Morning. As you know, we run wiring at our customers' plants: our machine stands on their floor and we charge by the part. I want our own cell for it, a five-axis CNC gantry cell that lays single solid copper wires into the channels of moulded parts. Plan on 15 a year. Parts are up to 1,000 mm across, 300 mm high and 20 kg, and the wire is 0.8 to 2.5 mm. It arrives on K100 spools (IEC 60264-2: 100 x 100, bore 16). The cell must feed and cut it, travel across the part at 1 m/s, and bring the tip within 0.5 mm of the channel. Allow 4 kg of tooling on the wrist. Two shifts, indoors, dry.

Sites differ, so it gets one 230 V, 16 A single-phase socket and may draw 3 kW. The space is 2.6 m wide, 3.2 m deep with the operator's console, and 2.6 m high, and the floor is good for 1.8 t. The fence is the site's job. I want a stop button at the front and one at the rear, and nothing may drop when the power goes. Our tools fit an ISO 9409-1-50-4-M6 flange, our fixtures an M6 grid at 50 mm, and our screens VESA 100. One fitter has to be able to swap a head on site with hand tools.

Keep parts and labour under €85,000 a cell. We have saws, welding, lathes, mills, a router, a sheet laser with a press brake, and printers. Outside we can get castings, extrusions, mouldings, forgings, gears, springs, grinding, heat treatment, plating, painting and circuit boards. Buy whatever is standard, because we'll be the ones repairing it in the field.

**Design reasoning**

**What the part asks of five axes**

The tip must reach every point of a 1,000 mm circle, clear a part 300 high, and tilt to follow its flanks. Two shifts mean that I size on rated force and torque, and keep the peaks for acceleration. The hard load cases are 20 kg on the bed, 4 kg at the wrist, and a runaway at 1 m/s.

**Which axes ride overhead**

I could hang all the axes over a fixed part. The vertical slide would then ride on both horizontal axes, and its arm would have to rise past the bridge. I split them instead: X, Y and the tilt B are overhead, while the lift Z and the turntable C carry the part. Because C turns without end, X only has to reach from the bed's centre to one edge.

The tip covers y = 219 to 1,359 mm from the frame's front, and the bed lies from 325 to 1,325. The bed's face travels from 724 to 1,163 high, and the upright nozzle's tip is at 1,089. That leaves 365 for a 300 part.

**A frame the floor can carry**

A mineral-cast base of 2.3 x 1.8 x 0.25 m would weigh about 2.5 t, which is over the floor's limit before anything stands on it. I weld the frame from S355 tube, mostly 100 x 100 x 5, with 200 x 100 x 6 head rails. At 15 a year sawn tube needs only a fixture and drilling templates, and it serves the cost aim.

Two cross beams carry the X stages. Each is a 100 x 150 x 6 tube with a 20 mm pad below and a 15 mm cap above. With the whole moving bridge, about 72 kg, at mid-span, one beam sags 706 N x 2,088³ / (48 x 210,000 x 46.7 million) = 0.014 mm. The pads are milled after welding and stress relief. The brackets have 18 mm holes for M12 bolts, so the beams can be levelled in a frame that is only as true as its welds.

**One metre a second over two metres**

A 20 mm ball screw 2 m long whirls at roughly 650 rev/min. With a 20 mm lead it would need 3,000. X and Y therefore get iron-core linear motors: two coils of 200 N on X and one on Y. Rated force gives 400 / 72 = 5.6 m/s² on X and 200 / 31 = 6.5 m/s² on Y.

All three stages share one 6063 extrusion, 190 x 50. At 81 m a year a die costs less than milling channels from solid. The back and the seats for rails and scale are routed. The stages face down, so dirt doesn't settle on the magnets.

Each end has a hydraulic absorber with 20 mm of stroke. On X, with the load shared evenly, each takes 18 J of motion and 500 N x 0.02 m = 10 J from a motor that still pushes, within the 30 J of an absorber 16 across. With the arm at an end of Y, 180 outside a beam, the nearer one would be 9 J over: 41 / 2 + 31 x 960 / 780 = 59 kg, and so 29 + 10 = 39 J. X therefore has absorbers of 50 J, 20 across, and the end plates' humps, 32 across, seat both sizes. On Y the arm and 4 kg of tooling bring 17.5 + 10 = 27.5 J: too near 30 J on estimated masses, which must be weighed before release.

**Lifting the part from behind**

Four screws at the corners would obstruct loading and need synchronising. One lift on the rear wall with a cantilever leaves the front and sides open above waist height. The bed rises above the 1,135 waist rail for loading.

The loaded lift is about 86 kg, or 844 N. Linear motors would need five coils just to hold it. A 600 W servo on a 16 x 10 ball screw gives 1.91 x 2π x 0.9 / 0.01 = 1,080 N. Its 4 N m brake needs to hold 1.2.

The price is a moment of 844 x 0.94 = 793 N m. Over blocks 190 apart on two rails that is 2.1 kN a block, against 11.4 kN. Four steel ribs behind the 15 mm wall plate lead it to the columns.

The cantilever is an aluminium box 120 high at the nose, with 12 mm top and bottom plates. A 20 kg part bends it by about 0.12 mm and the ribs add about 0.11 mm.

**Turning without lash**

Gearing with 3 arc minutes of lash moves the bed's edge by 0.44 mm, nearly the whole 0.5 mm. B and C are therefore direct: frameless torque motors on crossed roller bearings, in turned housings.

C gives 40 N m rated and 112 peak. Bed and part together have about 6.5 kg m², so they reach 70 rev/min in 1.2 s at rated torque.

B must hold 4 kg as far out as the tip, 4 x 9.81 x 0.165 = 6.5 N m, plus about 2.4 for the head itself. That is 8.9 of 10 rated, and its brake holds 12.

The arm between Y and B is a tapered box of 4 and 8 mm aluminium plates. Carbon fibre would save about 1.7 kg of the 31 kg that Y moves, which doesn't justify its price.

**Getting wire to the tip**

With the spool on the frame, the wire's tube would bend through some 16 rad in the cable chains. At a friction of 0.1 that multiplies the back tension by e^1.6 = 5. I put the spool on the arm's back with a sprung brake, and lead a PTFE liner through the arm and in one loop to the head.

A gear motor drives a 14 mm tyred roller, which can pull 0.3 N m / 7 mm = 43 N if it doesn't slip. Wire of 2.5 is estimated to ask up to 27 N; the tyre's grip for that has to be worked out.

The cutter is a hardened knife turning in a bore of the lower guide block. Wire of 2.5 takes 4.9 mm² x 180 MPa x 4 mm = 3.5 N m plus friction. The servo gives 3 rated and 9 peak, so thick wire is cut on the peak. Each gauge needs its own screwed tip, of which only that for 1.6 is modelled yet.

**Swapping heads**

A hand coupling sits on the standard flange. The fitter backs out a locking pin and turns a toothed ring by 30° with a tommy bar that is kept in the waist rail. He must also draw back the wire, pull out the liner, unplug the head's cable and unscrew the small cable chain.

**Power, cables and stopping**

Six servo drives, the 24 V supply and the contactors sit on the backs of the rear panels, inside a folded sheet cabinet. Cables run through top trunking and the X, Y and Z chains, with bend radii of 96 to 125 at their middle lines. Motor and encoder cables end in keyed plugs at every axis.

Either stop button opens a safety relay. It cuts the head's supply at once, lets the drives brake, and drops the contactors a second later.

**Building and servicing it**

The frame is welded, drilled as a whole, painted and fitted with rivet nuts. Beams and stages follow. The magnets pull each coil with about 1.3 kN, so a carriage is run on over a bare stretch and the last two tracks are laid behind it. It comes off the same way. Then come arm, head, rear wall, lift, cantilever, bed and electrics.

**Check against the brief**

- Part 1,000 across and 300 high: met, with 65 spare in height. A level nozzle stays at least 91 above the bed, so the lowest flank is reached at a slant.
- 20 kg on the bed, 4 kg at the wrist: met on rated force and torque. At Y's peak, 500 / 35 = 14.3 m/s², the head's coupling fails by estimate: tooling and head tilt it with 12.9 N m, and their pull of 114 N leaves 11 of the spring's 18. It needs a stronger spring or a lower peak, then a test.
- 1 m/s: met on X and Y by rating, for travel between runs. The feed gives wire at no more than 293 mm/s. Laying at 1 m/s is missed: if the buyer wants it, the feed needs a faster motor.
- Tip within 0.5 mm: to be tested. Box and ribs give about 0.23 mm at the C axis under a full part, and more toward the bed's front edge; rails and vibration come on top, with a first mode estimated near 16 Hz. All errors, heat included, must first be summed.
- Wire 0.8 to 2.5: met in size for 1.6 only, as the other gauges' tips must still be modelled; feeding and cutting to be tested.
- K100 spool: met. It clears the arm's back by 8, and the rear columns by 32 at the end of Y, so the next size up won't fit.
- Flange, M6 grid and VESA: met. The coupling sits on the flange, so a tool is bolted on in its place or needs the coupling's other half.
- 230 V, 16 A, 3 kW: to be tested. Rated axis output is 1.5 kW, and the 24 V supply and computer add up to 0.65. All axes' peaks at full speed make 4.1 kW, so the control must cap them, and losses have to be added.
- Space: met, at 2,300 wide, about 2,850 deep with the console, and 2,305 high.
- Mass: met by estimate, 1.45 of 1.8 t.
- Nothing drops: met by the rating of the brakes on B and Z; the sag before they bite is to be tested. X and Y are level.
- Stop buttons: both fitted, the rear one on the right rear post, where it is reached from the side; stopping to be tested.
- Head swap with hand tools: met, with 8.6 N m / 0.18 m = 48 N on the tommy bar if the coupling is dry.
- Two shifts: to be tested. The rail blocks' wipers are the only seals on the stages. The lives of rails, screw and cables have to be worked out.
- €85,000: not costed, and to be priced before release. Tube frame, shared extrusion, screw lift and aluminium arm serve it.
- Repair in the field: not shown. B's and C's stators and rotors are glued in, so a swap of the whole motor has to be tried.

Three more weak spots stay open. In its top 74 mm of travel (374 with a 300 part on it) the bed can meet the nozzle, and only the programmed path prevents it; the control needs an interlock. The cut falls 142 before the tip, so no run can be shorter, which the buyer must judge. The cell has no guards and must stand inside the site's fence. No cell ships until the safety relay also takes a two-channel switch on the fence's gate, with a lock that holds until every axis stands: at rated torque the bed needs 1.2 s to stop. That need is missed so far. The contactors drop after 1 s and C has no brake, so it has to be worked out what tells the lock that the bed stands. The fence must pass between frame and console, so that reset and start are out of reach from inside. The model lacks the gate switch, its lock and the fence.

design.py (build123d, millimetres) builds the pieces and their assembly, and ends with product, the parts list, where each made piece names the folder of its shop programs. Its other words: bodies: what moves as one, the first standing still; joins: how the copies of a body hold; joints: a tree, each at 0 in the pose drawn; after: joints that move first; holds_by: the pair that keeps a setting, or hand, or load; stops: copies that meet at the end of a range; couples: gears, screws, belts and cables; followers: pushed along until they touch; springs: their two ends; cables: drawn only; order: each copy with the way it comes from, and how far; show: about six seconds of the product at work; comes_out: pulls right out; yearly: how many are made in a year; spec: the ratings, loads, sizes and flows of such a product; drives: what moves each axis; tools: tool points with their payload; unit: two parts of one bought reducer or screw. Part 1 of 7:

FILE: design.py
from collections import defaultdict
from math import asin, atan2, cos, degrees, hypot, pi, radians, sin, sqrt, tan

from build123d import *


X, Y, Z = Vector(1, 0, 0), Vector(0, 1, 0), Vector(0, 0, 1)
SIDES = (-1, 1)
ON_FLOOR, HANGING = (Align.CENTER, Align.CENTER, Align.MIN), (Align.CENTER, Align.CENTER, Align.MAX)
PITCH = {2: 0.4, 2.5: 0.45, 3: 0.5, 4: 0.7, 5: 0.8, 6: 1, 8: 1.25, 12: 1.75, 20: 2.5}  # ISO metric coarse
CLEARANCE = {2.5: 2.9, 3: 3.4, 4: 4.5, 5: 5.5, 6: 6.6, 8: 9}
COUNTERBORE = {3: 6.5, 4: 8, 5: 10, 6: 11}
RIVET_NUTS = {5: (7, 12), 6: (9, 13), 8: (11, 15), 12: (16, 22)}  # for threads in tube walls: hole, and length as set
RIVET_HEAD = 1.5  # the depth of their countersunk heads
CLINCH_NUTS = {2.5: (4.2, 6.3, 1.5), 3: (4.2, 6.3, 1.5), 4: (5.4, 7.9, 2), 5: (6.4, 8.7, 2)}  # for threads in sheet: hole, body and height
LEAD_IN = 0.5  # chamfer on bores, spigots and shaft ends
EDGE_BREAK = 0.3  # the programs take it off the cut edges of panels and large plates
SLIP, BOND = 0.02, 0.04  # off the diameter of a pilot, and the play of a bonded seat
DOWELS, DOWEL_PLAY = {"Dowel": (6, 16, 10), "Small dowel": (4, 12, 7)}, 0.03  # diameter, length and pressed length, and the play in the other piece


def spaced(count, pitch):
    """Even places about zero."""
    return [(k - (count - 1) / 2) * pitch for k in range(count)]


def ring_of(count, diameter, z, start=0):
    """The points of a bolt circle."""
    return [(diameter / 2 * cos(radians(start + k * 360 / count)), diameter / 2 * sin(radians(start + k * 360 / count)), z) for k in range(count)]


def corners(a, b, z, x=0, y=0):
    """The four points (x ± a, y ± b, z)."""
    return [(x + i * a, y + j * b, z) for i in SIDES for j in SIDES]


def level(points, z):
    return [(p[0], p[1], z) for p in points]


# ---- Frame
WIDTH, DEPTH, TOP, BASE, WAIST = 2300, 1800, 2250, 85, 1135
TUBE, WALL, CORNER = 100, 5, 6
DEEP_TUBE, HEAVY_WALL, HEAVY_CORNER = 200, 6, 10  # head rails and cross beams
POST_X, CAP = (WIDTH - TUBE) / 2, 5
INSIDE_X, SPAN, SIDE_SPAN = WIDTH / 2 - TUBE, WIDTH - 2 * TUBE, DEPTH - 2 * TUBE
FRONT_Y, REAR_Y = TUBE / 2, DEPTH - TUBE / 2
BASE_Z, WAIST_Z, TOP_Z, HEAD_RAIL_Z = BASE + TUBE / 2, WAIST - TUBE / 2, TOP - TUBE / 2, TOP - DEEP_TUBE / 2
POST_LENGTH, COLUMN_LENGTH, BRACE_RISE = TOP - CAP - BASE, TOP - BASE - 2 * TUBE, WAIST - BASE - 2 * TUBE
GRID_X, GRID_TIE = 400, (SIDE_SPAN - TUBE) / 2
FRONT_BRACE_ANGLE, SIDE_BRACE_ANGLE = 50, 60
LONG_KNEE, LOW_KNEE, SHORT_KNEE = 440, 385, 300  # legs: upper left, lower right, upper right
COLUMN_X = {-1: -335, 1: 470}
REAR_WAIST = {s: INSIDE_X - abs(COLUMN_X[s]) - DEEP_TUBE / 2 for s in SIDES}
REAR_WAIST_X = {s: s * (INSIDE_X - REAR_WAIST[s] / 2) for s in SIDES}
WAIST_PORT_X, WAIST_PORT = 988, 48
RACK_TUBE, RACK_WALL, RACK_CORNER, RACK_X, LENGTH = 50, 3, 4, 1075, 2170
RACK_TIE, RACK_LEVELS = LENGTH - DEPTH - RACK_TUBE, (115, 1075, 2220)
PLUG_HEAD, PLUG_DEEP, PLUG_RIBS, PLUG_GRIP = 4, 14, (5, 9, 13), 0.1  # ribbed plugs shut the rack posts' sawn ends
FOOT_PLATE, FOOT_PLATE_THICK, FOOT_INSET, FOOT_STUD, FOOT_PAD = 130, 20, 75, 20, 100
VENT = 3.5  # lets the air out of a tube as it is welded shut

# ---- Cross beams
BEAM_Y, BEAM_LENGTH, BEAM_HIGH = (540, 1320), SPAN - 12, 150
PAD_WIDE, PAD_THICK, PAD_Z, BEAM_CAP_WIDE, BEAM_CAP_THICK = 210, 20, 2045, 120, 15
BEAM_Z = PAD_Z + PAD_THICK + BEAM_HIGH / 2
BEAM_TOP = BEAM_Z + BEAM_HIGH / 2 + BEAM_CAP_THICK
BRACKET_LEG, BRACKET_THICK, BRACKET_HIGH, BRACKET_Z, GUSSET_CLIP = 160, 15, 130, 2135, 12
BRACKET_BOLTS = [(a, h) for a in (67, 127) for h in spaced(2, 75)]  # from the corner, and from the middle height
BRACKET_HOLE, BRACKET_ROUND = 18, 12  # the holes and the gaps at the beams' ends take up 6 either way in the welded frame's span
WASHER_D, WASHER_THICK, BRACKET_BOLT_LONG = 35, 5, 45  # thick enough to bridge the wide holes
TRUNKING, TRUNKING_X, TRUNKING_ENDS = 75, -62, (480, 1560)

# ---- Linear motor stages. Local x runs along a stage
STAGE_WIDE, STAGE_HIGH, STAGE_WALL, STAGE_FLOOR, STAGE_LEDGE, RAIL_SEAT = 190, 50, 10, 14, 16, 28
STAGE_GROOVE, STAGE_BOLT_Y, RAIL_Y, RIB_INSIDE, RIB_OUTSIDE, SHOULDER = (16, 20, 3), 72, 47, 35, 60, 2
X_BASE, Y_BASE, X_RAIL, Y_RAIL, Z_RAIL = 1976, 1426, 1920, 1400, 900
X_BASE_BOLTS = [(x, s * STAGE_BOLT_Y, 0) for x in spaced(8, 240) for s in SIDES]
RAIL, RAIL_PITCH, RAIL_SINK = 15, 60, 5.3  # size 15 profile rail, M4
BLOCK_HIGH, BLOCK_WIDE, BLOCK_LONG, BLOCK_BOLTS, BLOCK_GAP = 28, 34, 61.4, 13, 4.3
TRACK_LONG, TRACK_WIDE, TRACK_THICK, TRACK_SINK, POLE_PITCH = 192, 62, 10, 5.5, 16
TRACK_BOLTS = corners(TRACK_LONG / 4, 26, TRACK_THICK)
X_TRACKS, Y_TRACKS = spaced(10, TRACK_LONG), spaced(7, TRACK_LONG)  # the coils stay over magnets from buffer to buffer
COIL_LONG, COIL_WIDE, AIR_GAP = 160, 60, 1
CARRIAGE_Z, CARRIAGE_THICK, CARRIAGE_SINK = RAIL_SEAT + BLOCK_HIGH, 19, 7
CARRIAGE_TOP = CARRIAGE_Z + CARRIAGE_THICK
COIL_BOLTS = [(x, y, CARRIAGE_Z) for x in spaced(3, 55) for y in spaced(2, 40)]
X_CARRIAGE, X_BLOCKS, Y_CARRIAGE, Y_BLOCKS = (370, 186), 140, (236, 170), 75
READ_HEAD_Y, SCALE_Z, SCALE_SEAT, STAGE_LEAD_Z = 76, 36, 22, 38
READ_HEAD_BOLTS = [(x, READ_HEAD_Y, CARRIAGE_Z) for x in spaced(2, 24)]
SWITCH_Y, SWITCH_INSET, SWITCH_BOLTS, LEAD_HOLE, LEAD_HOLE_Z = -75, 38, spaced(2, 22), 9, 28
END_WIDE, END_HIGH, END_THICK, HUMP, ABSORBER_Z = 192, 67, 12, 16, 65
# A hydraulic shock absorber stands at each end, of 50 J on X and 30 J on Y. They take the bridge or the arm at 1 m/s, with a motor that still pushes
ABSORBER_D, ABSORBER_LONG, ABSORBER_STROKE, ABSORBER_CAP, ABSORBER_NOTCH = {"X": 20, "Y": 16}, 105, 20, 12, (80, 20)
X_STOP, Y_STOP = X_BASE / 2 - ABSORBER_LONG, Y_BASE / 2 - ABSORBER_LONG + ABSORBER_NOTCH[0]  # from the middle to a carriage's end, as it meets its absorber
MOTOR_SOCKET, ENCODER_SOCKET = "Angled socket", "Encoder socket"
SOCKETS = {MOTOR_SOCKET: dict(d=20, high=15, reach=58, screws=29, hole=8), ENCODER_SOCKET: dict(d=14, high=11, reach=46, screws=22, hole=6.5)}  # M17 and M12, with their plugs
X_SOCKETS, Y_SOCKETS = {MOTOR_SOCKET: (-114, 0), ENCODER_SOCKET: (-168, READ_HEAD_Y)}, {MOTOR_SOCKET: (98, -21), ENCODER_SOCKET: (98, READ_HEAD_Y)}
X_LEAD_HOLE, Y_LEAD_HOLE = -205, 80
END_BOLTS = [(s * y, z) for s in SIDES for y, z in ((44, 7), (49, 21))]
END_SPARE_HOLES = [(s * 73, 47) for s in SIDES]
BRIDGE_X, BRIDGE_Y, BRIDGE_Z = 65, sum(BEAM_Y) / 2, PAD_Z - CARRIAGE_TOP
BRIDGE_BOLTS = [(s * STAGE_BOLT_Y, y) for s in SIDES for y in spaced(3, 35)]  # on each X carriage
BRIDGE_DOWELS = [(s * STAGE_BOLT_Y, s * 17.5, CARRIAGE_TOP) for s in SIDES]  # in the front carriage they hold Y square to X
ARM_Y = 700
X_RANGE = [s * (X_STOP - X_CARRIAGE[0] / 2) - BRIDGE_X for s in SIDES]
Y_RANGE = [s * (Y_STOP - Y_CARRIAGE[0] / 2) + BRIDGE_Y - ARM_Y for s in SIDES]
B_RANGE = (-120, 120)

# ---- Arm. Its origin lies on the B axis, in the middle of its depth
B_Z, ARM_DEEP, ARM_SKIN, ARM_SIDE = 1254, 112, 4, 8
SADDLE_TOP, SADDLE_FLANGE, SADDLE_PLUG, SADDLE_POCKET = BRIDGE_Z - CARRIAGE_TOP - B_Z, (176, 152, 18), (140, 44), (108, 80)
SADDLE_BOLTS, SADDLE_DOWELS = (42, 28), spaced(2, 120)
ARM_TOP, ARM_BOTTOM, ARM_TOP_WIDE, ARM_TAPER = SADDLE_TOP - SADDLE_FLANGE[2], 82, 172, 2.7
ARM_SIDE_LONG, ARM_SIDE_SCREWS, ARM_PORTS, ARM_PORT = 536, [50 + 77 * k for k in range(7)], (112, 262), 30  # down from the top
SADDLE_SCREWS = [(x, ARM_TOP - 32) for x in spaced(5, 24)]
CLAMP_SCREWS = [(x, ARM_TOP - 9) for x in spaced(2, 100)]
CLAMP_BAR, CLAMP_LUG, CLAMP_THICK = 18, 37, 12
WRIST_WIDE, WRIST_HIGH, WRIST_SLOT, WRIST_BOLTS, WRIST_SINK = 100, 58, 40, (34, 31), 35
WRIST_SCREWS = [(x, z) for x in spaced(2, 80) for z in (94, 116)]
ARM_REAR_PORT_Z, WRIST_SOCKET_Z, WRIST_LEAD_Z, WRIST_WINDOW = 290, 100, 85, (44, 114)
CHAIN_MOUNT, CHAIN_MOUNT_THICK = (42, 92, 292, 338), 8
CHAIN_MOUNT_SCREWS = [(52, z) for z in (304, 330)]

MOTOR_D, B_LONG, B_FLAT, B_BOLT_CIRCLE = 160, 112, 68, 140
B_BEARING = dict(bore=55, outer=120, wide=15, inner_circle=65, outer_circle=105, pitch=85, flange=90)
B_MOTOR = dict(outer=115, gap=87, bore=50, stack=62, coil=6.5, top=-38, slots=24, poles=28)
BEARING_SINK, BEARING_START = 5.4, 22.5
GLUE_GAP, STATOR_LAND, STATOR_PIN, STATOR_PIN_DEEP = 0.15, 5, 6, 2.5  # a short land centres each stator in its glue line, and a screw's end pins it against the torque
B_WEB, B_WEB_BORE, B_BORE = 14, 92, 28
FLANGE_Z, FLANGE_SINK = 16, 6
TOOL_CIRCLE, TOOL_PILOT, DOWEL = 50, 31.5, 6  # bolts, centring and dowel of ISO 9409-1-50-4-M6
SHIELD_THICK, SHIELD_BORE, BRAKE_D, BRAKE_LONG, BRAKE_BORE, BRAKE_CIRCLE, BRAKE_HUB = 8, 60, 104, 22, 45, 92, 30
SHIELD_Z = -B_LONG - SHIELD_THICK
ENCODER_WIDE, ENCODER_GAP, B_ENCODER, C_ENCODER, READER, ENCODER_SCREW = 12, 0.8, (40, 56), (60, 75), (14, 30, 22), 2.5
B_ENCODER_Z = SHIELD_Z - BRAKE_HUB - 1
B_COVER_D, B_COVER_LONG, B_COVER_WALL, B_COVER_END, B_COVER_FLANGE, B_COVER_PORT = 124, 55, 3, 6, 4, 12
B_FRONT_THICK, B_FRONT_TOP, STOP_RADIUS, STOP_SLOT, STOP_DEEP = 8, 62, 54, 9, 5
HEAVY_DOWEL, BRAKE_PIN_DEEP = (8, 20), 3

# ---- Tool coupling, in the B motor's coordinates
COUPLING_D, MASTER_THICK, HUB_D, HUB_BORE, HUB_SINK, THRUST_D, THRUST_THICK = 124, 10, 65, 26, 12, 90, 3
MASTER_Z = FLANGE_Z + MASTER_THICK
LOCK_RING_D, TEETH, TOOTH_D, TOOTH_WIDE, TOOTH_THICK, TOOTH_STEP = 92, 6, 106, 22, 11, 2.3
TOOTH_RAMP = [(3, 0), (8, 0.5), (TOOTH_WIDE / 2, TOOTH_STEP)]  # off a tooth's middle, and height: a slope of 1 in 10, and a steep nose that catches a sagging head
LEAF_BORE, LEAF_THICK, NOTCH_WIDE, MASTER_BOSS = 93.5, 6, 28, 5
TOOL_DOWEL, TOOL_DOWEL_LONG, TOOL_DOWEL_STANDS, TOOL_DOWEL_MOUTH, TOOL_DOWEL_AT = 4, 12, 4, 6, 58  # the boss enters before the dowel's round nose does
DOWEL_SLOT = (10, 6.1)  # the pilot centres the master plate, so the flange's dowel stands in a radial slot and only sets the angle
TOOL_DOWEL_SHANK = 4.02  # p6, pressed into the master plate's reamed hole
WASHER_Z, TOOTH_Z, NEEDLES_HIGH, NEEDLE_WASHER, WAVE_HIGH, WAVE_D = MASTER_Z + MASTER_BOSS, MASTER_Z + LEAF_THICK, 5, 1, 3, (65.2, 80)
LOCK_RING_TOP = TOOTH_Z + TOOTH_THICK
HUB_FLANGE_Z = LOCK_RING_TOP + NEEDLES_HIGH + WAVE_HIGH
HUB_TOP, TOOL_Z, TOOL_BOLT_CIRCLE = HUB_FLANGE_Z + 3, HUB_FLANGE_Z + 4, 116
LEVER_Z, LEVER_D, LEVER_THREAD, LEVER_SEAT, LEVER_REACH, LOCK_ANGLE, LOCK_PIN_ANGLE = TOOTH_Z + 6.6, 10, 6, TOOTH_D / 2 - 0.5, 72, 30, 240  # a longer lever would meet the B chain
LEVER_SLOT = (180 - LOCK_ANGLE - 5.35, 180 + 5.35, 18.5)  # its ends stop the lever
TOMMY_D, TOMMY_LONG, TOMMY_SOCKET, TOMMY_X = 6, 150, (6.2, 14), -650  # the bar goes into the lever's end, and is kept in a hole in the waist rail

# ---- Wire head. Its origin lies on the B axis, on the head plate's front
HEAD_D, HEAD_THICK, HEAD_LOBE = 132, 8, (103, -46, 48)
HEAD_CHIN, HEAD_KEY, KEY_PLAY = (50, 68, -62), (10, 1.5), 0.15  # the guide blocks' tongues lie in one groove, and the play comes off the tongue
HEAD_PORTS = [(-35, -25, 0), (-35, -38, 0)]
GUIDE_WIDE, GUIDE_NEAR, GUIDE_FAR, GUIDE_HIGH, GUIDE_SINK = 28, 14, 54, 30, 6
GUIDE_BOLTS = [(x, y, GUIDE_HIGH) for x in spaced(2, 19) for y in (34, 48)]
WIRE_Z, WIRE_BORE, TUBE_THREAD, TUBE_STUB = 22, 4, 8, 9  # passes wire to 3 mm
TUBE_RELIEF, M6_RELIEF, M6_STUB = (2, 6.4), (1.5, 4.6), 8  # width and root
WIRE_MOUTH, TUBE_MOUTH = 7, 0.8  # lead-ins for the wire's end
INLET_D, INLET_REACH, NOZZLE_D, TIP_REACH = 12, 67, 10, 165
FITTING_LONG, FITTING_STUB = 18, 7  # the inlet's upper end is a push-in fitting of its own diameter
TIP_D, TIP_LONG, TIP_THREAD, TIP_STUB, TIP_BORE = 8, 12, 6, 6, 1.9  # each gauge has its tip, bored 0.3 over the wire: this one is for 1.6
FEED_Z, FEED_D, FEED_LONG, FEED_SHAFT, FEED_CIRCLE, FEED_BOSS = 14, 22, 54, 4, 17, 12
FEED_PLATE_THICK, FEED_PLATE_BOLT = 3, (26, 12)
ROLLER_D, ROLLER_ENDS, ROLLER_SCREW_X, ROLLER_HUB, TYRE_BORE = 14, (-10, 4), -7, 13, 10
IDLER, IDLER_Z, IDLER_TRAVEL = (3, 10, 4), 26.3, 3  # bearing 623, 0.3 off the tyre at rest
AXLE_LONG, AXLE_THREAD, AXLE_HEAD, IDLER_SHIM = 12, (2, 4), (5, 2), (5, 0.5)  # the idler slides on to a shoulder screw, between two shims that touch only its inner ring
YOKE_LONG, YOKE_THICK, YOKE_LUG, YOKE_POST, YOKE_SEAT, YOKE_POCKET, YOKE_SLOT = 52, 17, (16, 12, 7), (8, 20), 10, 3, 5.2
SPRING_D, SPRING_WIRE, SPRING_FREE = 5.8, 0.8, 12
RELEASE_PIVOT, RELEASE_NOSE, RELEASE_END, RELEASE_THICK, RELEASE_PLAY = (-9, 25), 2, (-62, 44), 2, 0.25  # 11 N on its end lifts the idler
RELEASE_NOTCH = (10.5, 15, 18)
RELEASE_RISE = GUIDE_HIGH - RELEASE_NOSE - RELEASE_PIVOT[1]
RELEASE_ANGLE = degrees(asin((RELEASE_RISE + IDLER_TRAVEL) / hypot(RELEASE_PIVOT[0], RELEASE_RISE)) - atan2(RELEASE_RISE, -RELEASE_PIVOT[0]))
SPRING_FITTED = YOKE_THICK + IDLER_TRAVEL - YOKE_SEAT
HEAD_BOARD, HEAD_BOARD_X, BOARD_THICK, BOARD_INSET, STANDOFF = (72, 78), 60, 1.6, 4.5, 8
HEAD_STANDOFF = 50  # the head board stands over the shear's servo

# ---- Wire shear, in the head's coordinates. Its knife turns in the lower block, and its servo lies behind the head board
KNIFE_Y, KNIFE_Z, KNIFE_BORE, KNIFE_PLAY, KNIFE_END_PLAY, KNIFE_SWING = -26.5, 21, 8, 0.03, 0.3, 65
KNIFE_GROOVE, KNIFE_EDGE = 5, 1  # the wire runs through a groove, whose floor lies so far behind the axis and bevels the edge to 75 degrees
KNIFE_FLAT, KNIFE_SOCKET, KNIFE_FLOAT = 2.5, 14, 0.1  # its end floats in the servo's D bore, which gives it only torque
DIE_BORE, TAIL_BORE = 3.3, 5.2  # before and after the knife
SHEAR_CASE, SHEAR_OUTPUT_D, SHEAR_OUTPUT_ENDS = (38, 84, -39, 23, 0, 2 * KNIFE_Z), 16, (36, 58)
SHEAR_BOLTS, SHEAR_SINK, SHEAR_LEAD = corners(17, 15, 2 * KNIFE_Z, 61, 2), 4.4, (SHEAR_CASE[1], -4, 30)

# ---- Wire supply, in the arm's coordinates. A braked reel rides on the arm's back, and a liner leads through the arm and in a loop to the inlet
REEL_D, REEL_WIDE, REEL_TRAVERSE, REEL_BORE, REEL_WOUND, WIRE_D = 100, 100, 80, 16, 90, 1.6  # spool K100 of IEC 60264-2
REEL_Y, REEL_Z, REEL_AXLE_D, REEL_THREAD, REEL_TAP = 118, 510, 25.4 * 5 / 8, 8, 22  # the axle is bright bar of 5/8 inch
REEL_WASHER, REEL_KNOB = (17, 30, 3), (30, 6, 20)  # ISO 7089 M16; head, its height and the thread's length of DIN 653 M8
REEL_SPRING_D, REEL_SPRING_WIRE, REEL_SPRING_FREE, REEL_SPRING_FITTED = 20.8, 1.6, 18, 14
REEL_BRACKET, REEL_STUD, REEL_BRACKET_BOLTS = (40, 80, 5, 65), (5, 16), [(25, 0, z) for z in spaced(2, 48)]  # the reel's flange passes between the studs
LINER_D, LINER_Z, LINER_BEND, LINER_GRIP, LINER_SLOT, LINER_MOUTH = 6, 550, 110, 15, (70, 20), 66  # its rear end swings in the slot as the wire crosses the reel
UNION_THREAD, UNION_FLATS, UNION_NUT, UNION_ENDS = 14, 17, 4, (-22, 10)

# ---- Z stage. Local x points up, y to the left
LIFT_X, LIFT_Z, Z_BASE, Z_WIDE, Z_WALL_HIGH, Z_FLOOR, Z_FOOT = 200, 812, 944, 140, 50, 10, (14, 8)
Z_RAIL_Y, Z_RAIL_SEAT, Z_RIB = 40, 26, (28, 52)
Z_FOOT_BOLTS = [(x, s * (Z_WIDE + Z_FOOT[0]) / 2, Z_FOOT[1]) for x in (-400, -360, -230, -190, 190, 230, 360, 400) for s in SIDES]
Z_CAP_THICK, Z_CAP_HIGH, SCREW_Z, Z_BUFFER_Z, Z_CAP_LIP = 38, 75, 32, 56, 8
Z_CAP_BOLTS, Z_CAP_SINK, Z_CAP_DEEP_SINK = [(s * 41, z) for s in SIDES for z in (7, 19)], 18, 20
Z_COVER_WIDE, Z_COVER_THICK = 96, 8
Z_COVER_BOLTS = [(s * 38, Z_CAP_HIGH - Z_COVER_THICK / 2 - 0.5) for s in SIDES]
SCREW_D, SCREW_LEAD, SCREW_BEARING, NUT_D, NUT_CIRCLE = 16, 10, (12, 28, 8), 28, 38  # DIN 69051 nut, bearings 7001 and 6001
SCREW_SHOULDER = Z_BASE / 2 + Z_CAP_LIP
Z_CARRIAGE, Z_CARRIAGE_X, Z_BLOCKS, Z_CHANNEL = (260, 200, 22), 26, 95, (120, 10)
Z_CARRIAGE_Z = Z_RAIL_SEAT + BLOCK_HIGH
BUFFER_LONG, STOP_ROD_D, Z_POSTS = 15, 14, {-1: 0, 1: 215}  # the upper buffer hangs on a rod, and stops the bed 11 under the B motor
Z_RANGE = [s * (Z_BASE / 2 - Z_POSTS[s] - BUFFER_LONG - Z_CARRIAGE[0] / 2) - Z_CARRIAGE_X for s in SIDES]
NUT_HOUSING, NUT_HOUSING_BOLTS = (40, 52, 13), (12, 21)
BELL_LONG, BELL_D, BELL_BORE, BELL_FLANGE, SERVO_SQUARE, SERVO_PILOT, SERVO_CIRCLE, SERVO_LONG = 98, 50, 36, 10, 62, 50, 70, 200
BELL_NECK = 24
BELL_X, BELL_SPIGOT = Z_BASE / 2 + Z_CAP_THICK, Z_CAP_THICK - Z_CAP_LIP - 2 * SCREW_BEARING[2]
Z_SWITCHES = [(x, -93, 0) for x in (-437, 222)]  # they trip 20 before the buffers
Z_LEAD_HOLES = [(x, y - 28, z) for x, y, z in Z_SWITCHES]
BEARING_COVER_THICK, BEARING_FLOAT = 4, 1
WALL_PLATE, WALL_THICK = (-285, 420, 220, 1405), 15
WALL_BOLTS_X, WALL_LEVELS = (WALL_PLATE[0] + 22, WALL_PLATE[1] - 22), (260, 480, 700, 920, 1140, 1360)
WALL_BOLTS = [(x, z) for x in WALL_BOLTS_X for z in WALL_LEVELS]
WALL_SPARE_HOLES = [(-93, 1255), (285, 1329), (285, 1347)]
RIB_DEEP, RIB_HIGH, RIB_LEVELS, RIB_SCREWS, RIB_KEY_HOLE = 100, 50, WALL_LEVELS[1:5], spaced(2, 100), 15  # four steel tubes behind the plate take the cantilever's moment to the columns

# ---- Cantilever. Its origin lies under the C axis, on its underside
C_Y, BOOM_Z, BOOM_HIGH, BOOM_NOSE, BOOM_NOSE_WIDE, BOOM_SPLAY = 825, 716, 120, -73, 108, 2.3
BOOM_PLATE, BOOM_SIDE, ROOT_THICK, ROOT_HIGH, NOSE_THICK, NOSE_WIDE, NOSE_CAP = 12, 6, 20, 244, 12, 126, 4
ROOT_Y = DEPTH - Z_CARRIAGE_Z - Z_CARRIAGE[2] - ROOT_THICK - C_Y
BOOM_LONG = ROOT_Y - BOOM_NOSE
BOOM_SCREWS = [14 + 115 * k for k in range(9)]
ROOT_SCREWS, ROOT_LOW = (12, 60, 140, 175, 230), -6
ROOT_GROOVE, CHORD_SCREWS, CHORD_SINK = (13, 3), spaced(4, 44), 7  # top and bottom plate are let into the root plate and screwed from behind: 1.5 kN a screw
BOOM_WINDOWS = [(290, 50), (500, 70), (710, 90)]  # place and width
ROOT_BOLTS = [(x, z) for x in spaced(2, 150) for z in (30, 98, 205)]
NOSE_SCREWS = [(a * i, b * j) for a, b in ((20, 54), (54, 20)) for i in SIDES for j in SIDES]

C_Z, C_TOP, C_BOLT_CIRCLE = 1046, 2, 151
C_BOTTOM = -130  # the housing ends where the boring bar does, and the pedestal takes the stator's lower end
C_BEARING = dict(bore=70, outer=140, wide=18, inner_circle=82, outer_circle=127, pitch=105, flange=100)
C_MOTOR = dict(outer=142, gap=114, bore=65, stack=112, coil=6, top=-37, slots=36, poles=42)
C_WEB, C_WEB_BORE, C_BORE, C_ENCODER_Z, SEAL = 12, 116, 50, -165, (100, 120, 10)
PEDESTAL_FLATS, PEDESTAL_FLANGE, PEDESTAL_ROOM, PEDESTAL_FLOOR, PEDESTAL_BOLTS = 124, 34, 112, -186, 38
PEDESTAL_BOTTOM = BOOM_Z + BOOM_HIGH - C_Z
TERMINAL_WIDE, TERMINAL_ENDS, TERMINAL_FRONT, TERMINAL_SEAT, TERMINAL_SCREWS, C_LEAD = 52, (-116, -20), -110, -88, (-106, -58), (-12, -35.5)
TERMINAL_PORT, TERMINAL_WALL, SOCKET_D, SOCKET_LONG, SOCKET_REACH = (TERMINAL_WIDE / 2, TERMINAL_FRONT + 15, -82), 2.5, 17, 10, 45
PEDESTAL_PORT_Z, PEDESTAL_ROUND = PEDESTAL_FLOOR + 5, 136
BED_D, BED_THICK, BED_PILOT, BED_SPIGOT, BED_GRID, BED_SINK, BED_EDGE, BED_MOUTH = 1000, 15, 60, 6, 50, 8, 1, 7

# ---- Cable chains: the bend's centre, its radius, the fixed and the moving leg, the width, the pitch, and the leg whose end link is a piece of its own.
CHAIN_HIGH, CHAIN_TAB, CHAIN_TAB_HOLES, LINK_BASE, LINK_PLAY = 30, 4, (8, 36), 7, 0.2
X_CHAIN = dict(at=(405, 825, 2010), radius=125, fixed=390, moving=348, wide=50, pitch=42, offset=0, link="fixed")
Y_CHAIN = dict(at=(-151, 437, 1897), radius=103, fixed=440, moving=280, wide=80, pitch=40, offset=7, link="fixed")
Z_CHAIN = dict(at=(-18, 1737, 555), radius=96, fixed=205, moving=250, wide=50, pitch=28, offset=0, link="moving")
B_CHAIN_HIGH, B_CHAIN_WIDE, B_CHAIN_START, B_CHAIN_TABS = 20, 29, (80, 300), (10, 24)
B_CHAIN_RUNS = [(110, 0), (35, -90), (90, 0), (36, 180), (45, 0), (83, -52)]  # a length, or a radius and its turn
CHAIN_BRACKET, CHAIN_BRACKET_HOLES, Z_BRACKET = (70, 5, 50), (40, 60), (40, 80, 90)
HANGER_THICK, HANGER_Y, HANGER_LONG, HANGER_END = 3, 920, 110, 8
TRAY, TRAY_Z, TRAY_LIP = (184, 140), 1812, 38
KEEPER_Y, KEEPER_FOOT, KEEPER_LONG, KEEPER_HIGH, KEEPER_Z, KEEPER_ANGLE = 220, 45, 160, 20, 1940, 45

# ---- Rear panels and electrics
SHEET, PANEL_TOP, PANEL_LIP, PANEL_LIP_HOLE = 2, 2050, 40, 27
PANEL_WIDE, PANEL_HIGH, PANEL_BACK = {-1: 500, 1: 375}, PANEL_TOP - WAIST, DEPTH + SHEET
PANEL_X = {s: COLUMN_X[s] + s * (DEEP_TUBE + PANEL_WIDE[s]) / 2 for s in SIDES}
PANEL_SIDE_SCREWS, PANEL_FOOT_SCREWS = (300, 800), spaced(2, 260)
CENTRE_PANEL = (COLUMN_X[-1] - DEEP_TUBE / 2 + 1, COLUMN_X[1] + DEEP_TUBE / 2 - 1, WALL_PLATE[3] + 5, PANEL_TOP)
CENTRE_PORT, CENTRE_PORT_D = (162, 1640), 25
CENTRE_SCREWS = [(x, z) for x in WALL_BOLTS_X for z in (1470, 1730, 2000)]
PANEL_SPARE_HOLES = [(-456, 1258), (-456, 1333), (-456, 1408), (-124, 1631), (-106, 1556), (-94, 1480), (-54, 1578), (285, 1513),
                     *[(x, z) for x in (652, 678) for z in (1272, 1493)], (793, 1412), (793, 1514), (812, 1582), (812, 1789), (830, 1687), (880, 1597)]
DUCT, DUCT_X, DUCT_ENDS, DUCT_SCREWS, DUCT_PORT_Z = 56, -205, (1040, 2040), (1100, 1500, 1980), 1900
FRAME_EARTH, BRIDGE_EARTHS = (510, DEPTH, 1900), [(BRIDGE_X - STAGE_BOLT_Y, y, BRIDGE_Z) for y in (790, 830)]  # M4 earth studs, on bare metal, with one wire each
ARM_EARTH, LIFT_EARTH = (110, 20, CARRIAGE_TOP), (-40, ROOT_Y + ROOT_THICK / 2, ROOT_HIGH)
LOCK_WASHER, LUG_THICK, EARTH_BAR, EARTH_BAR_AT, EARTH_WAYS = 0.5, 1, (124, 12, 16), (70, 335), spaced(10, 12)
CORD_D, CORD_CLIP = 14, (18, 15, 2)  # reach, width and thickness
DRIVE, DRIVE_Z = (55, 170, 140), 1750
DRIVES_X = [PANEL_X[-1] + x for x in spaced(6, 72)]
EAR = 8  # from a unit's case to the screw in its ear
UNITS = {  # width, height and depth, the panel, and the place on it
    "Brake resistor": ((215, 60, 30), -1, (0, 815)),
    "Mains filter": ((60, 110, 50), 1, (90, 795)),
    "Breaker": ((54, 86, 70), 1, (-20, 795)),
    "Branch protector": ((45, 90, 100), 1, (-120, 795)),
    "Safety relay": ((45, 100, 115), 1, (-140, 605)),
    "Power supply": ((215, 115, 30), 1, (-55, 425)),
}
CONTACTOR, CONTACTORS = (45, 78, 86), [(x, 605) for x in (-75, -15)]
CONTROL_BOARD, CONTROL_BOARD_AT, COMPUTER_BOARD, COMPUTER_BOARD_AT = (160, 100), (0, 1800), (85, 56), (200, 1800)
COMPUTER_HOLES = corners(29, 24.5, 0, -10)  # M2.5 on 58 x 49, as the Raspberry Pi format has them
CONTROL_PLUGS = {"Head": (-56, 40), "Y limits": (-28, 40), "X limits": (0, 40), "Setter": (28, 40), "Z limits": (56, 40), "Supply": (-56, -40), "Safety": (-22, -40), "Computer": (16, -40), "Drives": (52, -40)}
HEAD_PLUGS, PLUG_HIGH = {"Link": (8, 30), "Encoder": (-27, 4), "Motor": (-12, -30), "Shear": (30, 6.5)}, 7
HANGER_RAIL, HANGER_RAIL_BOLTS, HANGER_RAIL_X, HANGER_RAIL_Z = (100, 50, 5, 700), spaced(2, 660), {-1: -745, 1: 790}, {-1: 737, 1: 990}
CASES = {-1: ((430, 180, 427), -82, (-230, 70)), 1: ((354, 180, 293), 3, (-130, 130))}  # size, place and screws along the rail
CASE_SCREW_Y = (35, 85)
STOP_STATION_Z, STOP_STATION_SCREWS = 1183, ((-20, 27), (20, -27))
SETTER_X, SETTER_SCREWS = -300, (-34, 66)  # it is parked on the waist rail. To find the tip it is screwed to the bed, whose M6 grid these two screws fit

# ---- Cables: diameter and finish. A motor's own lead is its single cores of 0.75 mm2 in a glass-fibre sleeve
MOTOR, ENCODER, HEAD_LINK, SIGNAL, LEAD = (10, "#f08018 rubber"), (5.5, "#58b030 rubber"), (6, "#2878d8 rubber"), (5, "grey rubber"), (3.5, "black rubber")
MAINS, LINK, LOW_VOLTS, EARTH = (9, "black rubber"), (7, "black rubber"), (5, "#2848a0 rubber"), (4, "#b8c820 rubber")
MOTOR_LEAD, STOP_CABLE, SETTER_CABLE = (6, "black rubber"), (6, "yellow rubber"), (7, "white rubber")
LINER, WIRE = (LINER_D, "#303236 plastic"), (WIRE_D, "copper")  # the liner is black antistatic PTFE tube 6 x 4

# ---- Cabinet. The three panels are its front wall, and its two covers come off only with a key
CABINET_ENDS = [PANEL_X[s] + s * PANEL_WIDE[s] / 2 for s in SIDES]
CABINET_FLOOR, CABINET_DEEP, CABINET_LIP, CABINET_LIP_HOLE, COVER_LIP, COVER_GAP = WALL_PLATE[3] + 10, 260, 30, 17, 20, 2
CABINET_WIDE, CABINET_HIGH = CABINET_ENDS[1] - CABINET_ENDS[0] - 2 * CABINET_LIP, PANEL_TOP - CABINET_FLOOR
CABINET = Vector(sum(CABINET_ENDS) / 2, PANEL_BACK + CABINET_DEEP / 2, CABINET_FLOOR + CABINET_HIGH / 2)
COVER_WIDE = (CABINET_WIDE - COVER_GAP) / 2 + CABINET_LIP
CABINET_SCREWS_X, COVER_SCREWS, WALL_SCREWS, DECK_SCREWS = (-860, -500, -120, 340, 630, 870), spaced(3, 400), spaced(2, 300), spaced(2, 160)
FILTER, FILTER_WINDOW, FILTER_SCREWS, FILTER_Z, FILTER_DEEP = (150, 12), 125, 68, 190, {-1: 50, 1: 15}  # air comes in low at the left, and leaves high at the right
ISOLATOR, ISOLATOR_AT, ISOLATOR_SCREWS, HANDLE_PLATE, CABINET_EARTH = (70, 90, 75), (25, 0), 24, (64, 6), (60, -200, 0)
ENTRY, ENTRY_WINDOW, ENTRY_SCREWS, ENTRY_Y = (132, 46, 14), (102, 34), spaced(2, 118), 1990
ENTRIES = {  # roof or floor, the place along it, and the two rows of cables
    "Roof entry": (1, TRUNKING_X, [[MOTOR] * 4 + [LEAD, LEAD, EARTH], [ENCODER] * 4 + [HEAD_LINK, SIGNAL]]),
    "Floor entry": (-1, 470, [[LEAD, LEAD, SIGNAL, SIGNAL, SETTER_CABLE], [MAINS, STOP_CABLE]]),
}
GLAND, GLAND_AT = 25, (780, 1970, PANEL_TOP)

# ---- Console. Its origin is the middle of the screen's lower edge
MOUNT_Z, MOUNT_SCREWS, SLEEVE_PORT_Z, SLEEVE_PORT, POST_SPARE_HOLE = 1100, (-70, 75), 984, 30, (25, 1365)
CONSOLE = Location((-571, -310, 1110), (0, 0, 43))
SCREEN = CONSOLE * Location((0, 0, 0), (80, 0, 0))
SCREEN_SIZE, VESA, ELBOW = (310, 535, 58), 100, (-800, -175, 1255)
VESA_HOLES = corners(VESA / 2, VESA / 2, -SCREEN_SIZE[2], y=SCREEN_SIZE[1] / 2)
BOX_X, BOX_WIDE, BOX_HIGH, BOX_WALL, BOX_ROUND, BOX_BACK = -189, 66, 220, 3, 30, 3
BOX_BUTTONS, BUTTON_HOLE = {"Stop": 184, "Reset": 135, "Start": 97}, 22.5
BOX_SCREWS = [(x, y, -SCREEN_SIZE[2]) for x in spaced(2, BOX_WIDE - 12) for y in (72, 160)]
KEY_TRAY = (-225, 185, -295, -55, -52, -30)


# ======== Features that many pieces share
def block(x0, x1, y0, y1, z0, z1, mode=Mode.ADD):
    with Locations(((x0 + x1) / 2, (y0 + y1) / 2, (z0 + z1) / 2)):
        Box(abs(x1 - x0), abs(y1 - y0), abs(z1 - z0), mode=mode)


def facing(point, way):
    """The place of a hole or screw that goes in along way."""
    return Location(Plane(Vector(point), z_dir=-Vector(way)))


def flat_at(origin, x_dir, z_dir):
    return Location(Plane(Vector(origin), x_dir=x_dir, z_dir=z_dir))


def shifted(points, by):
    return [Vector(p) + Vector(by) for p in points]


def boss(points, way, d, long, mode=Mode.ADD):
    with Locations(*[facing(p, way) for p in points]):
        Cylinder(d / 2, long, align=HANGING, mode=mode)


def drill(points, way, d, depth):
    boss(points, way, d, depth, Mode.SUBTRACT)


def tap(points, way, size, depth):
    """Blind threads, drilled three pitches deeper."""
    drill(points, way, size, depth)
    drill(points, way, round(size - PITCH[size], 1), depth + 3 * PITCH[size])


def counterbore(points, way, size, sink, depth):
    drill(points, way, CLEARANCE[size], depth)
    drill(points, way, COUNTERBORE[size], sink)


def countersink(points, way, mouth):
    with Locations(*[facing(p, -Vector(way)) for p in points]):
        Cone(mouth / 2, 0, mouth / 2, align=ON_FLOOR, mode=Mode.SUBTRACT)


def dowel_seats(points, way, name="Dowel"):
    d, _, pressed = DOWELS[name]
    drill(points, way, d, pressed + 1)


def dowel_holes(points, way, depth=0, name="Dowel"):
    """In the piece that goes on over the dowels."""
    d, long, pressed = DOWELS[name]
    drill(points, way, d + DOWEL_PLAY, depth or long - pressed + 1.5)


def socket_screws(name):
    return [(x, 0, 0) for x in spaced(2, SOCKETS[name]["screws"])]


def socket_holes(name, place, wall, thread=7):
    """The hole for a lead, and the threads for the socket that stands over it."""
    way = place.position - (place * Pos(0, 0, 1)).position
    drill([place.position], way, SOCKETS[name]["hole"], wall)
    tap(seen_from(place, socket_screws(name)), way, 3, thread)


def prism(plane, outline, depth, mode=Mode.ADD, radius=0):
    with BuildSketch(plane) as shape:
        Polygon(*outline, align=None)
        if radius:
            fillet(shape.vertices(), radius)
    extrude(shape.sketch, amount=depth, dir=plane.z_dir, mode=mode)


def slab(x0, x1, y0, y1, z0, z1, radius, mode=Mode.ADD):
    """A block with round upright edges."""
    prism(Plane.XY.offset(z0), [(x0, y0), (x1, y0), (x1, y1), (x0, y1)], z1 - z0, mode, radius)


def chamfered(profile):
    """A profile of (r, z) points, in which (r, z, c) stands for a corner with a chamfer c."""
    points = []
    for k, p in enumerate(profile):
        for q in (profile[k - 1], profile[(k + 1) % len(profile)]) if len(p) > 2 else ():
            share = p[2] / hypot(q[0] - p[0], q[1] - p[1])
            points.append((p[0] + (q[0] - p[0]) * share, p[1] + (q[1] - p[1]) * share))
        if len(p) == 2:
            points.append(p)
    return points


def turned(profile, mode=Mode.ADD):
    with BuildSketch(Plane.XZ) as half:
        Polygon(*chamfered(profile), align=None)
    revolve(half.sketch, Axis.Z, mode=mode)


def sleeve(bore, outer, z0, z1, mode=Mode.ADD):
    turned([(bore / 2, z0), (outer / 2, z0), (outer / 2, z1), (bore / 2, z1)], mode)


def both_sides(half):
    """A whole section from its half."""
    return half + [(-y, z) for y, z in reversed(half)]


def tube(plane, long, wide=TUBE, high=TUBE, wall=WALL, corner=CORNER):
    """Hollow section, centred on the plane."""
    with BuildSketch(plane) as section:
        RectangleRounded(wide, high, corner)
        RectangleRounded(wide - 2 * wall, high - 2 * wall, corner - wall, mode=Mode.SUBTRACT)
    extrude(section.sketch, amount=long / 2, both=True)


def angle_bar(plane, wide, high, thick, long):
    """Angle section with its corner on the plane's origin, centred along its length."""
    prism(plane.offset(-long / 2), [(0, 0), (wide, 0), (wide, thick), (thick, thick), (thick, high), (0, high)], long)


def bent_strip(plane, first, second, angle, thick, wide):
    """Strip that comes in along +x, bends left at the origin with an inside radius of one thickness, and runs on."""
    with BuildSketch(plane) as section:
        with Locations((0, 2 * thick)):
            Circle(2 * thick)
            Circle(thick, mode=Mode.SUBTRACT)
            Polygon((0, 0), (0, -4 * thick), (4 * thick * sin(radians(angle)), -4 * thick * cos(radians(angle))), align=None, mode=Mode.INTERSECT)
        Rectangle(first, thick, align=(Align.MAX, Align.MIN))
        with Locations(Pos(0, 2 * thick) * Rot(0, 0, angle) * Pos(0, -2 * thick)):
            Rectangle(second, thick, align=(Align.MIN, Align.MIN))
    extrude(section.sketch, amount=wide, dir=plane.z_dir)


def folded_tray(wide, high, lip):
    """Sheet with its four edges folded up, and open corners."""
    bend = 2 * SHEET
    block(bend - wide / 2, wide / 2 - bend, bend - high / 2, high / 2 - bend, 0, SHEET)
    for out, reach, long in ((X, wide, high), (-X, wide, high), (Y, high, wide), (-Y, high, wide)):
        along, run = out.cross(Z), long - 4 * bend
        bent_strip(Plane(out * (reach / 2 - bend) - along * run / 2, x_dir=out, z_dir=along), bend, lip - bend, 90, SHEET, run)


# ======== Frame. Each tube lies about its own middle
POST_Z, COLUMN_Z = BASE + POST_LENGTH / 2, BASE + TUBE + COLUMN_LENGTH / 2


def rail(long, wide=TUBE, high=TUBE, wall=WALL, corner=CORNER, vent=VENT):
    """A tube along x, with its vent underneath."""
    tube(Plane.YZ, long, wide, high, wall, corner)
    drill([(long / 4, 0, -high / 2)], Z, vent, wall)


def upright(long, wide=TUBE, deep=TUBE, wall=WALL, corner=CORNER):
    """A tube along z, with its vent at the back."""
    tube(Plane.XY, long, wide, deep, wall, corner)
    drill([(0, deep / 2, long / 4)], -Y, VENT, wall)


def rivet_holes(points, way, size, wall=WALL):
    drill(points, way, RIVET_NUTS[size][0], wall)
    countersink(points, way, RIVET_NUTS[size][0] + 2 * RIVET_HEAD)


def hanger_bolt(side, outer):
    """Where a hanger rail is bolted to its post (outer) or its column: x and z."""
    return HANGER_RAIL_X[side] + side * HANGER_RAIL_BOLTS[outer], HANGER_RAIL_Z[side] + HANGER_RAIL[1] / 2


def make_post():
    with BuildPart() as post:
        upright(POST_LENGTH)
    return post.part


def make_console_post():
    with BuildPart() as post:
        upright(POST_LENGTH)
        rivet_holes([(0, -TUBE / 2, MOUNT_Z + z - POST_Z) for z in MOUNT_SCREWS], Y, 8)
        drill([(POST_SPARE_HOLE[0], -TUBE / 2, POST_SPARE_HOLE[1] - POST_Z)], Y, 6, WALL)
        for s in SIDES:
            drill([(0, s * TUBE / 2, SLEEVE_PORT_Z - POST_Z)], -s * Y, SLEEVE_PORT, WALL)
    return post.part


def rear_post(side):
    x, z = hanger_bolt(side, 1)
    upright(POST_LENGTH)
    rivet_holes([(x - side * POST_X, TUBE / 2, z - POST_Z)], -Y, 8)


def make_left_rear_post():
    with BuildPart() as post:
        rear_post(-1)
    return post.part


def make_right_rear_post():
    with BuildPart() as post:
        rear_post(1)
        drill([(x, -TUBE / 2, STOP_STATION_Z + z - POST_Z) for x, z in STOP_STATION_SCREWS], Y, 4, WALL)
    return post.part


def make_long_rail():
    with BuildPart() as piece:
        rail(SPAN)
    return piece.part


def make_waist_rail():
    with BuildPart() as piece:
        rail(SPAN)
        drill([(SETTER_X + x, 0, TUBE / 2) for x in SETTER_SCREWS], -Z, 6, WALL)
        drill([(TOMMY_X, 0, TUBE / 2)], -Z, TOMMY_D + 0.5, WALL)
    return piece.part


def make_side_rail():
    with BuildPart() as piece:
        rail(SIDE_SPAN)
    return piece.part


def make_grid_tie():
    with BuildPart() as piece:
        rail(GRID_TIE)
    return piece.part


def head_rail_nuts(side):
    return [(y + s * (TUBE / 2 + a) - DEPTH / 2, side * TUBE / 2, BRACKET_Z + h - HEAD_RAIL_Z) for y in BEAM_Y for s in SIDES for a, h in BRACKET_BOLTS]


def head_rail(side):
    """It lies along x, which is the frame's y; the brackets' nuts face the cell."""
    rail(SIDE_SPAN, TUBE, DEEP_TUBE, HEAVY_WALL, HEAVY_CORNER)
    rivet_holes(head_rail_nuts(side), -side * Y, 12, HEAVY_WALL)


def make_left_head_rail():
    with BuildPart() as piece:
        head_rail(-1)
    return piece.part


def make_right_head_rail():
    with BuildPart() as piece:
        head_rail(1)
    return piece.part

def column(side):
    def on_back(points):
        return [(x - COLUMN_X[side], TUBE / 2, z - COLUMN_Z) for x, z in points if x * side > 0]

    upright(COLUMN_LENGTH, DEEP_TUBE)
    rivet_holes(on_back(WALL_BOLTS + [hanger_bolt(side, 0)]), -Y, 8)
    rivet_holes(on_back(CENTRE_SCREWS), -Y, 6)
    rivet_holes([(side * DEEP_TUBE / 2, PANEL_BACK - PANEL_LIP_HOLE - REAR_Y, WAIST + z - COLUMN_Z) for z in PANEL_SIDE_SCREWS], -side * X, 6)


def make_left_column():
    with BuildPart() as piece:
        column(-1)
    return piece.part


def make_right_column():
    with BuildPart() as piece:
        column(1)
        drill([(FRAME_EARTH[0] - COLUMN_X[1], TUBE / 2, FRAME_EARTH[2] - COLUMN_Z)], -Y, 4, WALL)
    return piece.part


def rear_waist_rail(side):
    rail(REAR_WAIST[side])
    rivet_holes([(PANEL_X[side] + x - REAR_WAIST_X[side], PANEL_BACK - PANEL_LIP_HOLE - REAR_Y, TUBE / 2) for x in PANEL_FOOT_SCREWS], -Z, 6)


def make_left_rear_rail():
    with BuildPart() as piece:
        rear_waist_rail(-1)
    return piece.part


def make_right_rear_rail():
    with BuildPart() as piece:
        rear_waist_rail(1)
        drill([(WAIST_PORT_X - REAR_WAIST_X[1], -TUBE / 2, 0)], Y, WAIST_PORT, WALL)
    return piece.part


def brace_cut(angle):
    """Length on the centre line and both mitres of a brace between two level rails."""
    return BRACE_RISE / sin(radians(angle)), angle - 90, angle - 90


def knee_cut(leg):
    return leg * sqrt(2) - TUBE, 45, -45


def mitred(long, start, end):
    with BuildPart() as brace:
        tube(Plane.YZ, long + 2 * TUBE)
        prism(Plane.XY.offset(-TUBE), [(s * long / 2 + y * tan(radians(m)), y) for s, m, y in ((-1, start, -TUBE * 0.6), (1, end, -TUBE * 0.6), (1, end, TUBE * 0.6), (-1, start, TUBE * 0.6))], 2 * TUBE, Mode.INTERSECT)
        drill([(0, TUBE / 2, 0)], -Y, VENT, WALL)
    return brace.part


def make_front_brace():
    return mitred(*brace_cut(FRONT_BRACE_ANGLE))


def make_side_brace():
    return mitred(*brace_cut(SIDE_BRACE_ANGLE))


def make_long_knee():
    return mitred(*knee_cut(LONG_KNEE))


def make_low_knee():
    return mitred(*knee_cut(LOW_KNEE))


def make_short_knee():
    return mitred(*knee_cut(SHORT_KNEE))


def make_post_cap():
    with BuildPart() as cap:
        slab(-TUBE / 2, TUBE / 2, -TUBE / 2, TUBE / 2, 0, CAP, CORNER)
    return cap.part


def make_foot_plate():
    with BuildPart() as plate:
        slab(-FOOT_PLATE / 2, FOOT_PLATE / 2, -FOOT_PLATE / 2, FOOT_PLATE / 2, 0, FOOT_PLATE_THICK, 10)
        drill([(0, 0, 0)], Z, FOOT_STUD, FOOT_PLATE_THICK)
    return plate.part


def make_rack_post():
    with BuildPart() as post:
        tube(Plane.XY, POST_LENGTH, RACK_TUBE, RACK_TUBE, RACK_WALL, RACK_CORNER)
    return post.part


def make_rack_rail():
    with BuildPart() as piece:
        rail(2 * RACK_X - RACK_TUBE, RACK_TUBE, RACK_TUBE, RACK_WALL, RACK_CORNER)
    return piece.part


def make_rack_tie():
    """Its vent can take a rivet nut for a cord clip."""
    with BuildPart() as piece:
        rail(RACK_TIE, RACK_TUBE, RACK_TUBE, RACK_WALL, RACK_CORNER, RIVET_NUTS[5][0])
        countersink([(RACK_TIE / 4, 0, -RACK_TUBE / 2)], Z, RIVET_NUTS[5][0] + 2 * RIVET_HEAD)
    return piece.part


# ======== Cross beams
LEG_SIDE = {"fixed": 1, "moving": -1}


def chain_holes(chain, leg):
    """The two screw holes in the end tab of a chain's leg, on its outer face, in the chain's coordinates."""
    face = chain["radius"] + CHAIN_HIGH / 2 + (LINK_BASE if leg == chain["link"] else 0)
    return [(chain[leg] + x, LEG_SIDE[leg] * face, chain["offset"]) for x in CHAIN_TAB_HOLES]


def seen_from(frame, points):
    """Points of a frame, in the coordinates in which the frame itself is given."""
    return [tuple((frame * Pos(*p)).position) for p in points]


X_CHAIN_FRAME = Location(Plane(X_CHAIN["at"], x_dir=-X, z_dir=Z))
Y_CHAIN_FRAME = Location(Plane(Y_CHAIN["at"], x_dir=Y, z_dir=Z))
Z_CHAIN_FRAME = Location(Plane(Z_CHAIN["at"], x_dir=Z, z_dir=-Y))
X_STAGES = [Location(Plane((0, y, PAD_Z), x_dir=X, z_dir=-Z)) for y in BEAM_Y]
Y_STAGE = Location(Plane((BRIDGE_X, BRIDGE_Y, BRIDGE_Z), x_dir=Y, z_dir=-Z))
Z_STAGE = Location(Plane((LIFT_X, DEPTH, LIFT_Z), x_dir=Z, z_dir=-Y))
X_FIXED, X_MOVING = (seen_from(X_CHAIN_FRAME, chain_holes(X_CHAIN, leg)) for leg in ("fixed", "moving"))
Y_FIXED, Y_MOVING = (seen_from(Y_CHAIN_FRAME, chain_holes(Y_CHAIN, leg)) for leg in ("fixed", "moving"))
Z_FIXED, Z_MOVING = (seen_from(Z_CHAIN_FRAME, chain_holes(Z_CHAIN, leg)) for leg in ("fixed", "moving"))
PAD_BRACKET_BOLTS = [(x, y - CHAIN_BRACKET_HOLES[1], PAD_Z + PAD_THICK) for x, y, z in X_FIXED]
BRIDGE_BRACKET_BOLTS = [(x, y + CHAIN_BRACKET_HOLES[0], BRIDGE_Z) for x, y, z in X_MOVING]
HANGER_BOLTS = [(BRIDGE_X - STAGE_BOLT_Y, HANGER_Y + y, BRIDGE_Z) for y in spaced(3, 40)]
KEEPER_BOLTS = [(BRIDGE_X - STAGE_WIDE / 2, KEEPER_Y + y, KEEPER_Z + 6) for y in (8, 24)]


def beam_nuts(side):
    return [(e * (INSIDE_X - a), side * TUBE / 2, BRACKET_Z + h - BEAM_Z) for e in SIDES for a, h in BRACKET_BOLTS]


def make_beam_tube():
    with BuildPart() as beam:
        tube(Plane.YZ, BEAM_LENGTH, TUBE, BEAM_HIGH, HEAVY_WALL, HEAVY_CORNER)
        for s in SIDES:
            rivet_holes(beam_nuts(s), -s * Y, 12, HEAVY_WALL)
    return beam.part


def make_beam_pad():
    with BuildPart() as pad:
        Box(BEAM_LENGTH, PAD_WIDE, PAD_THICK, align=ON_FLOOR)
        drill(X_BASE_BOLTS, Z, CLEARANCE[6], PAD_THICK)
        tap([(x, y - BEAM_Y[0], PAD_THICK) for x, y, z in PAD_BRACKET_BOLTS], -Z, 5, 10)
    return pad.part


def make_beam_cap():
    with BuildPart() as cap:
        Box(BEAM_LENGTH, BEAM_CAP_WIDE, BEAM_CAP_THICK, align=ON_FLOOR)
        drill([(TRUNKING_X, 0, 0)], Z, 6, BEAM_CAP_THICK)
    return cap.part


def make_beam_bracket():
    with BuildPart() as bracket:
        angle_bar(Plane.XY, BRACKET_LEG, BRACKET_LEG, BRACKET_THICK, BRACKET_HIGH)
        fillet(bracket.edges().filter_by(lambda e: e.length < 2 * BRACKET_THICK and max(e.center().X, e.center().Y) > BRACKET_LEG - 1), BRACKET_ROUND)
        drill([(a, 0, h) for a, h in BRACKET_BOLTS], Y, BRACKET_HOLE, BRACKET_THICK)
        drill([(0, a, h) for a, h in BRACKET_BOLTS], X, BRACKET_HOLE, BRACKET_THICK)
    return bracket.part


def make_gusset():
    leg, nose = BRACKET_LEG - BRACKET_THICK - 8, 8
    with BuildPart() as gusset:
        prism(Plane.XY, [(GUSSET_CLIP, 0), (leg, 0), (leg, nose), (nose, leg), (0, leg), (0, GUSSET_CLIP)], BRACKET_THICK)
    return gusset.part


# ======== X and Y stages
SEAT_STOCK, SCALE_STOCK = 0.5, 1  # left on the extrusions' backs and seats, and on the wall that carries the scale, and routed off
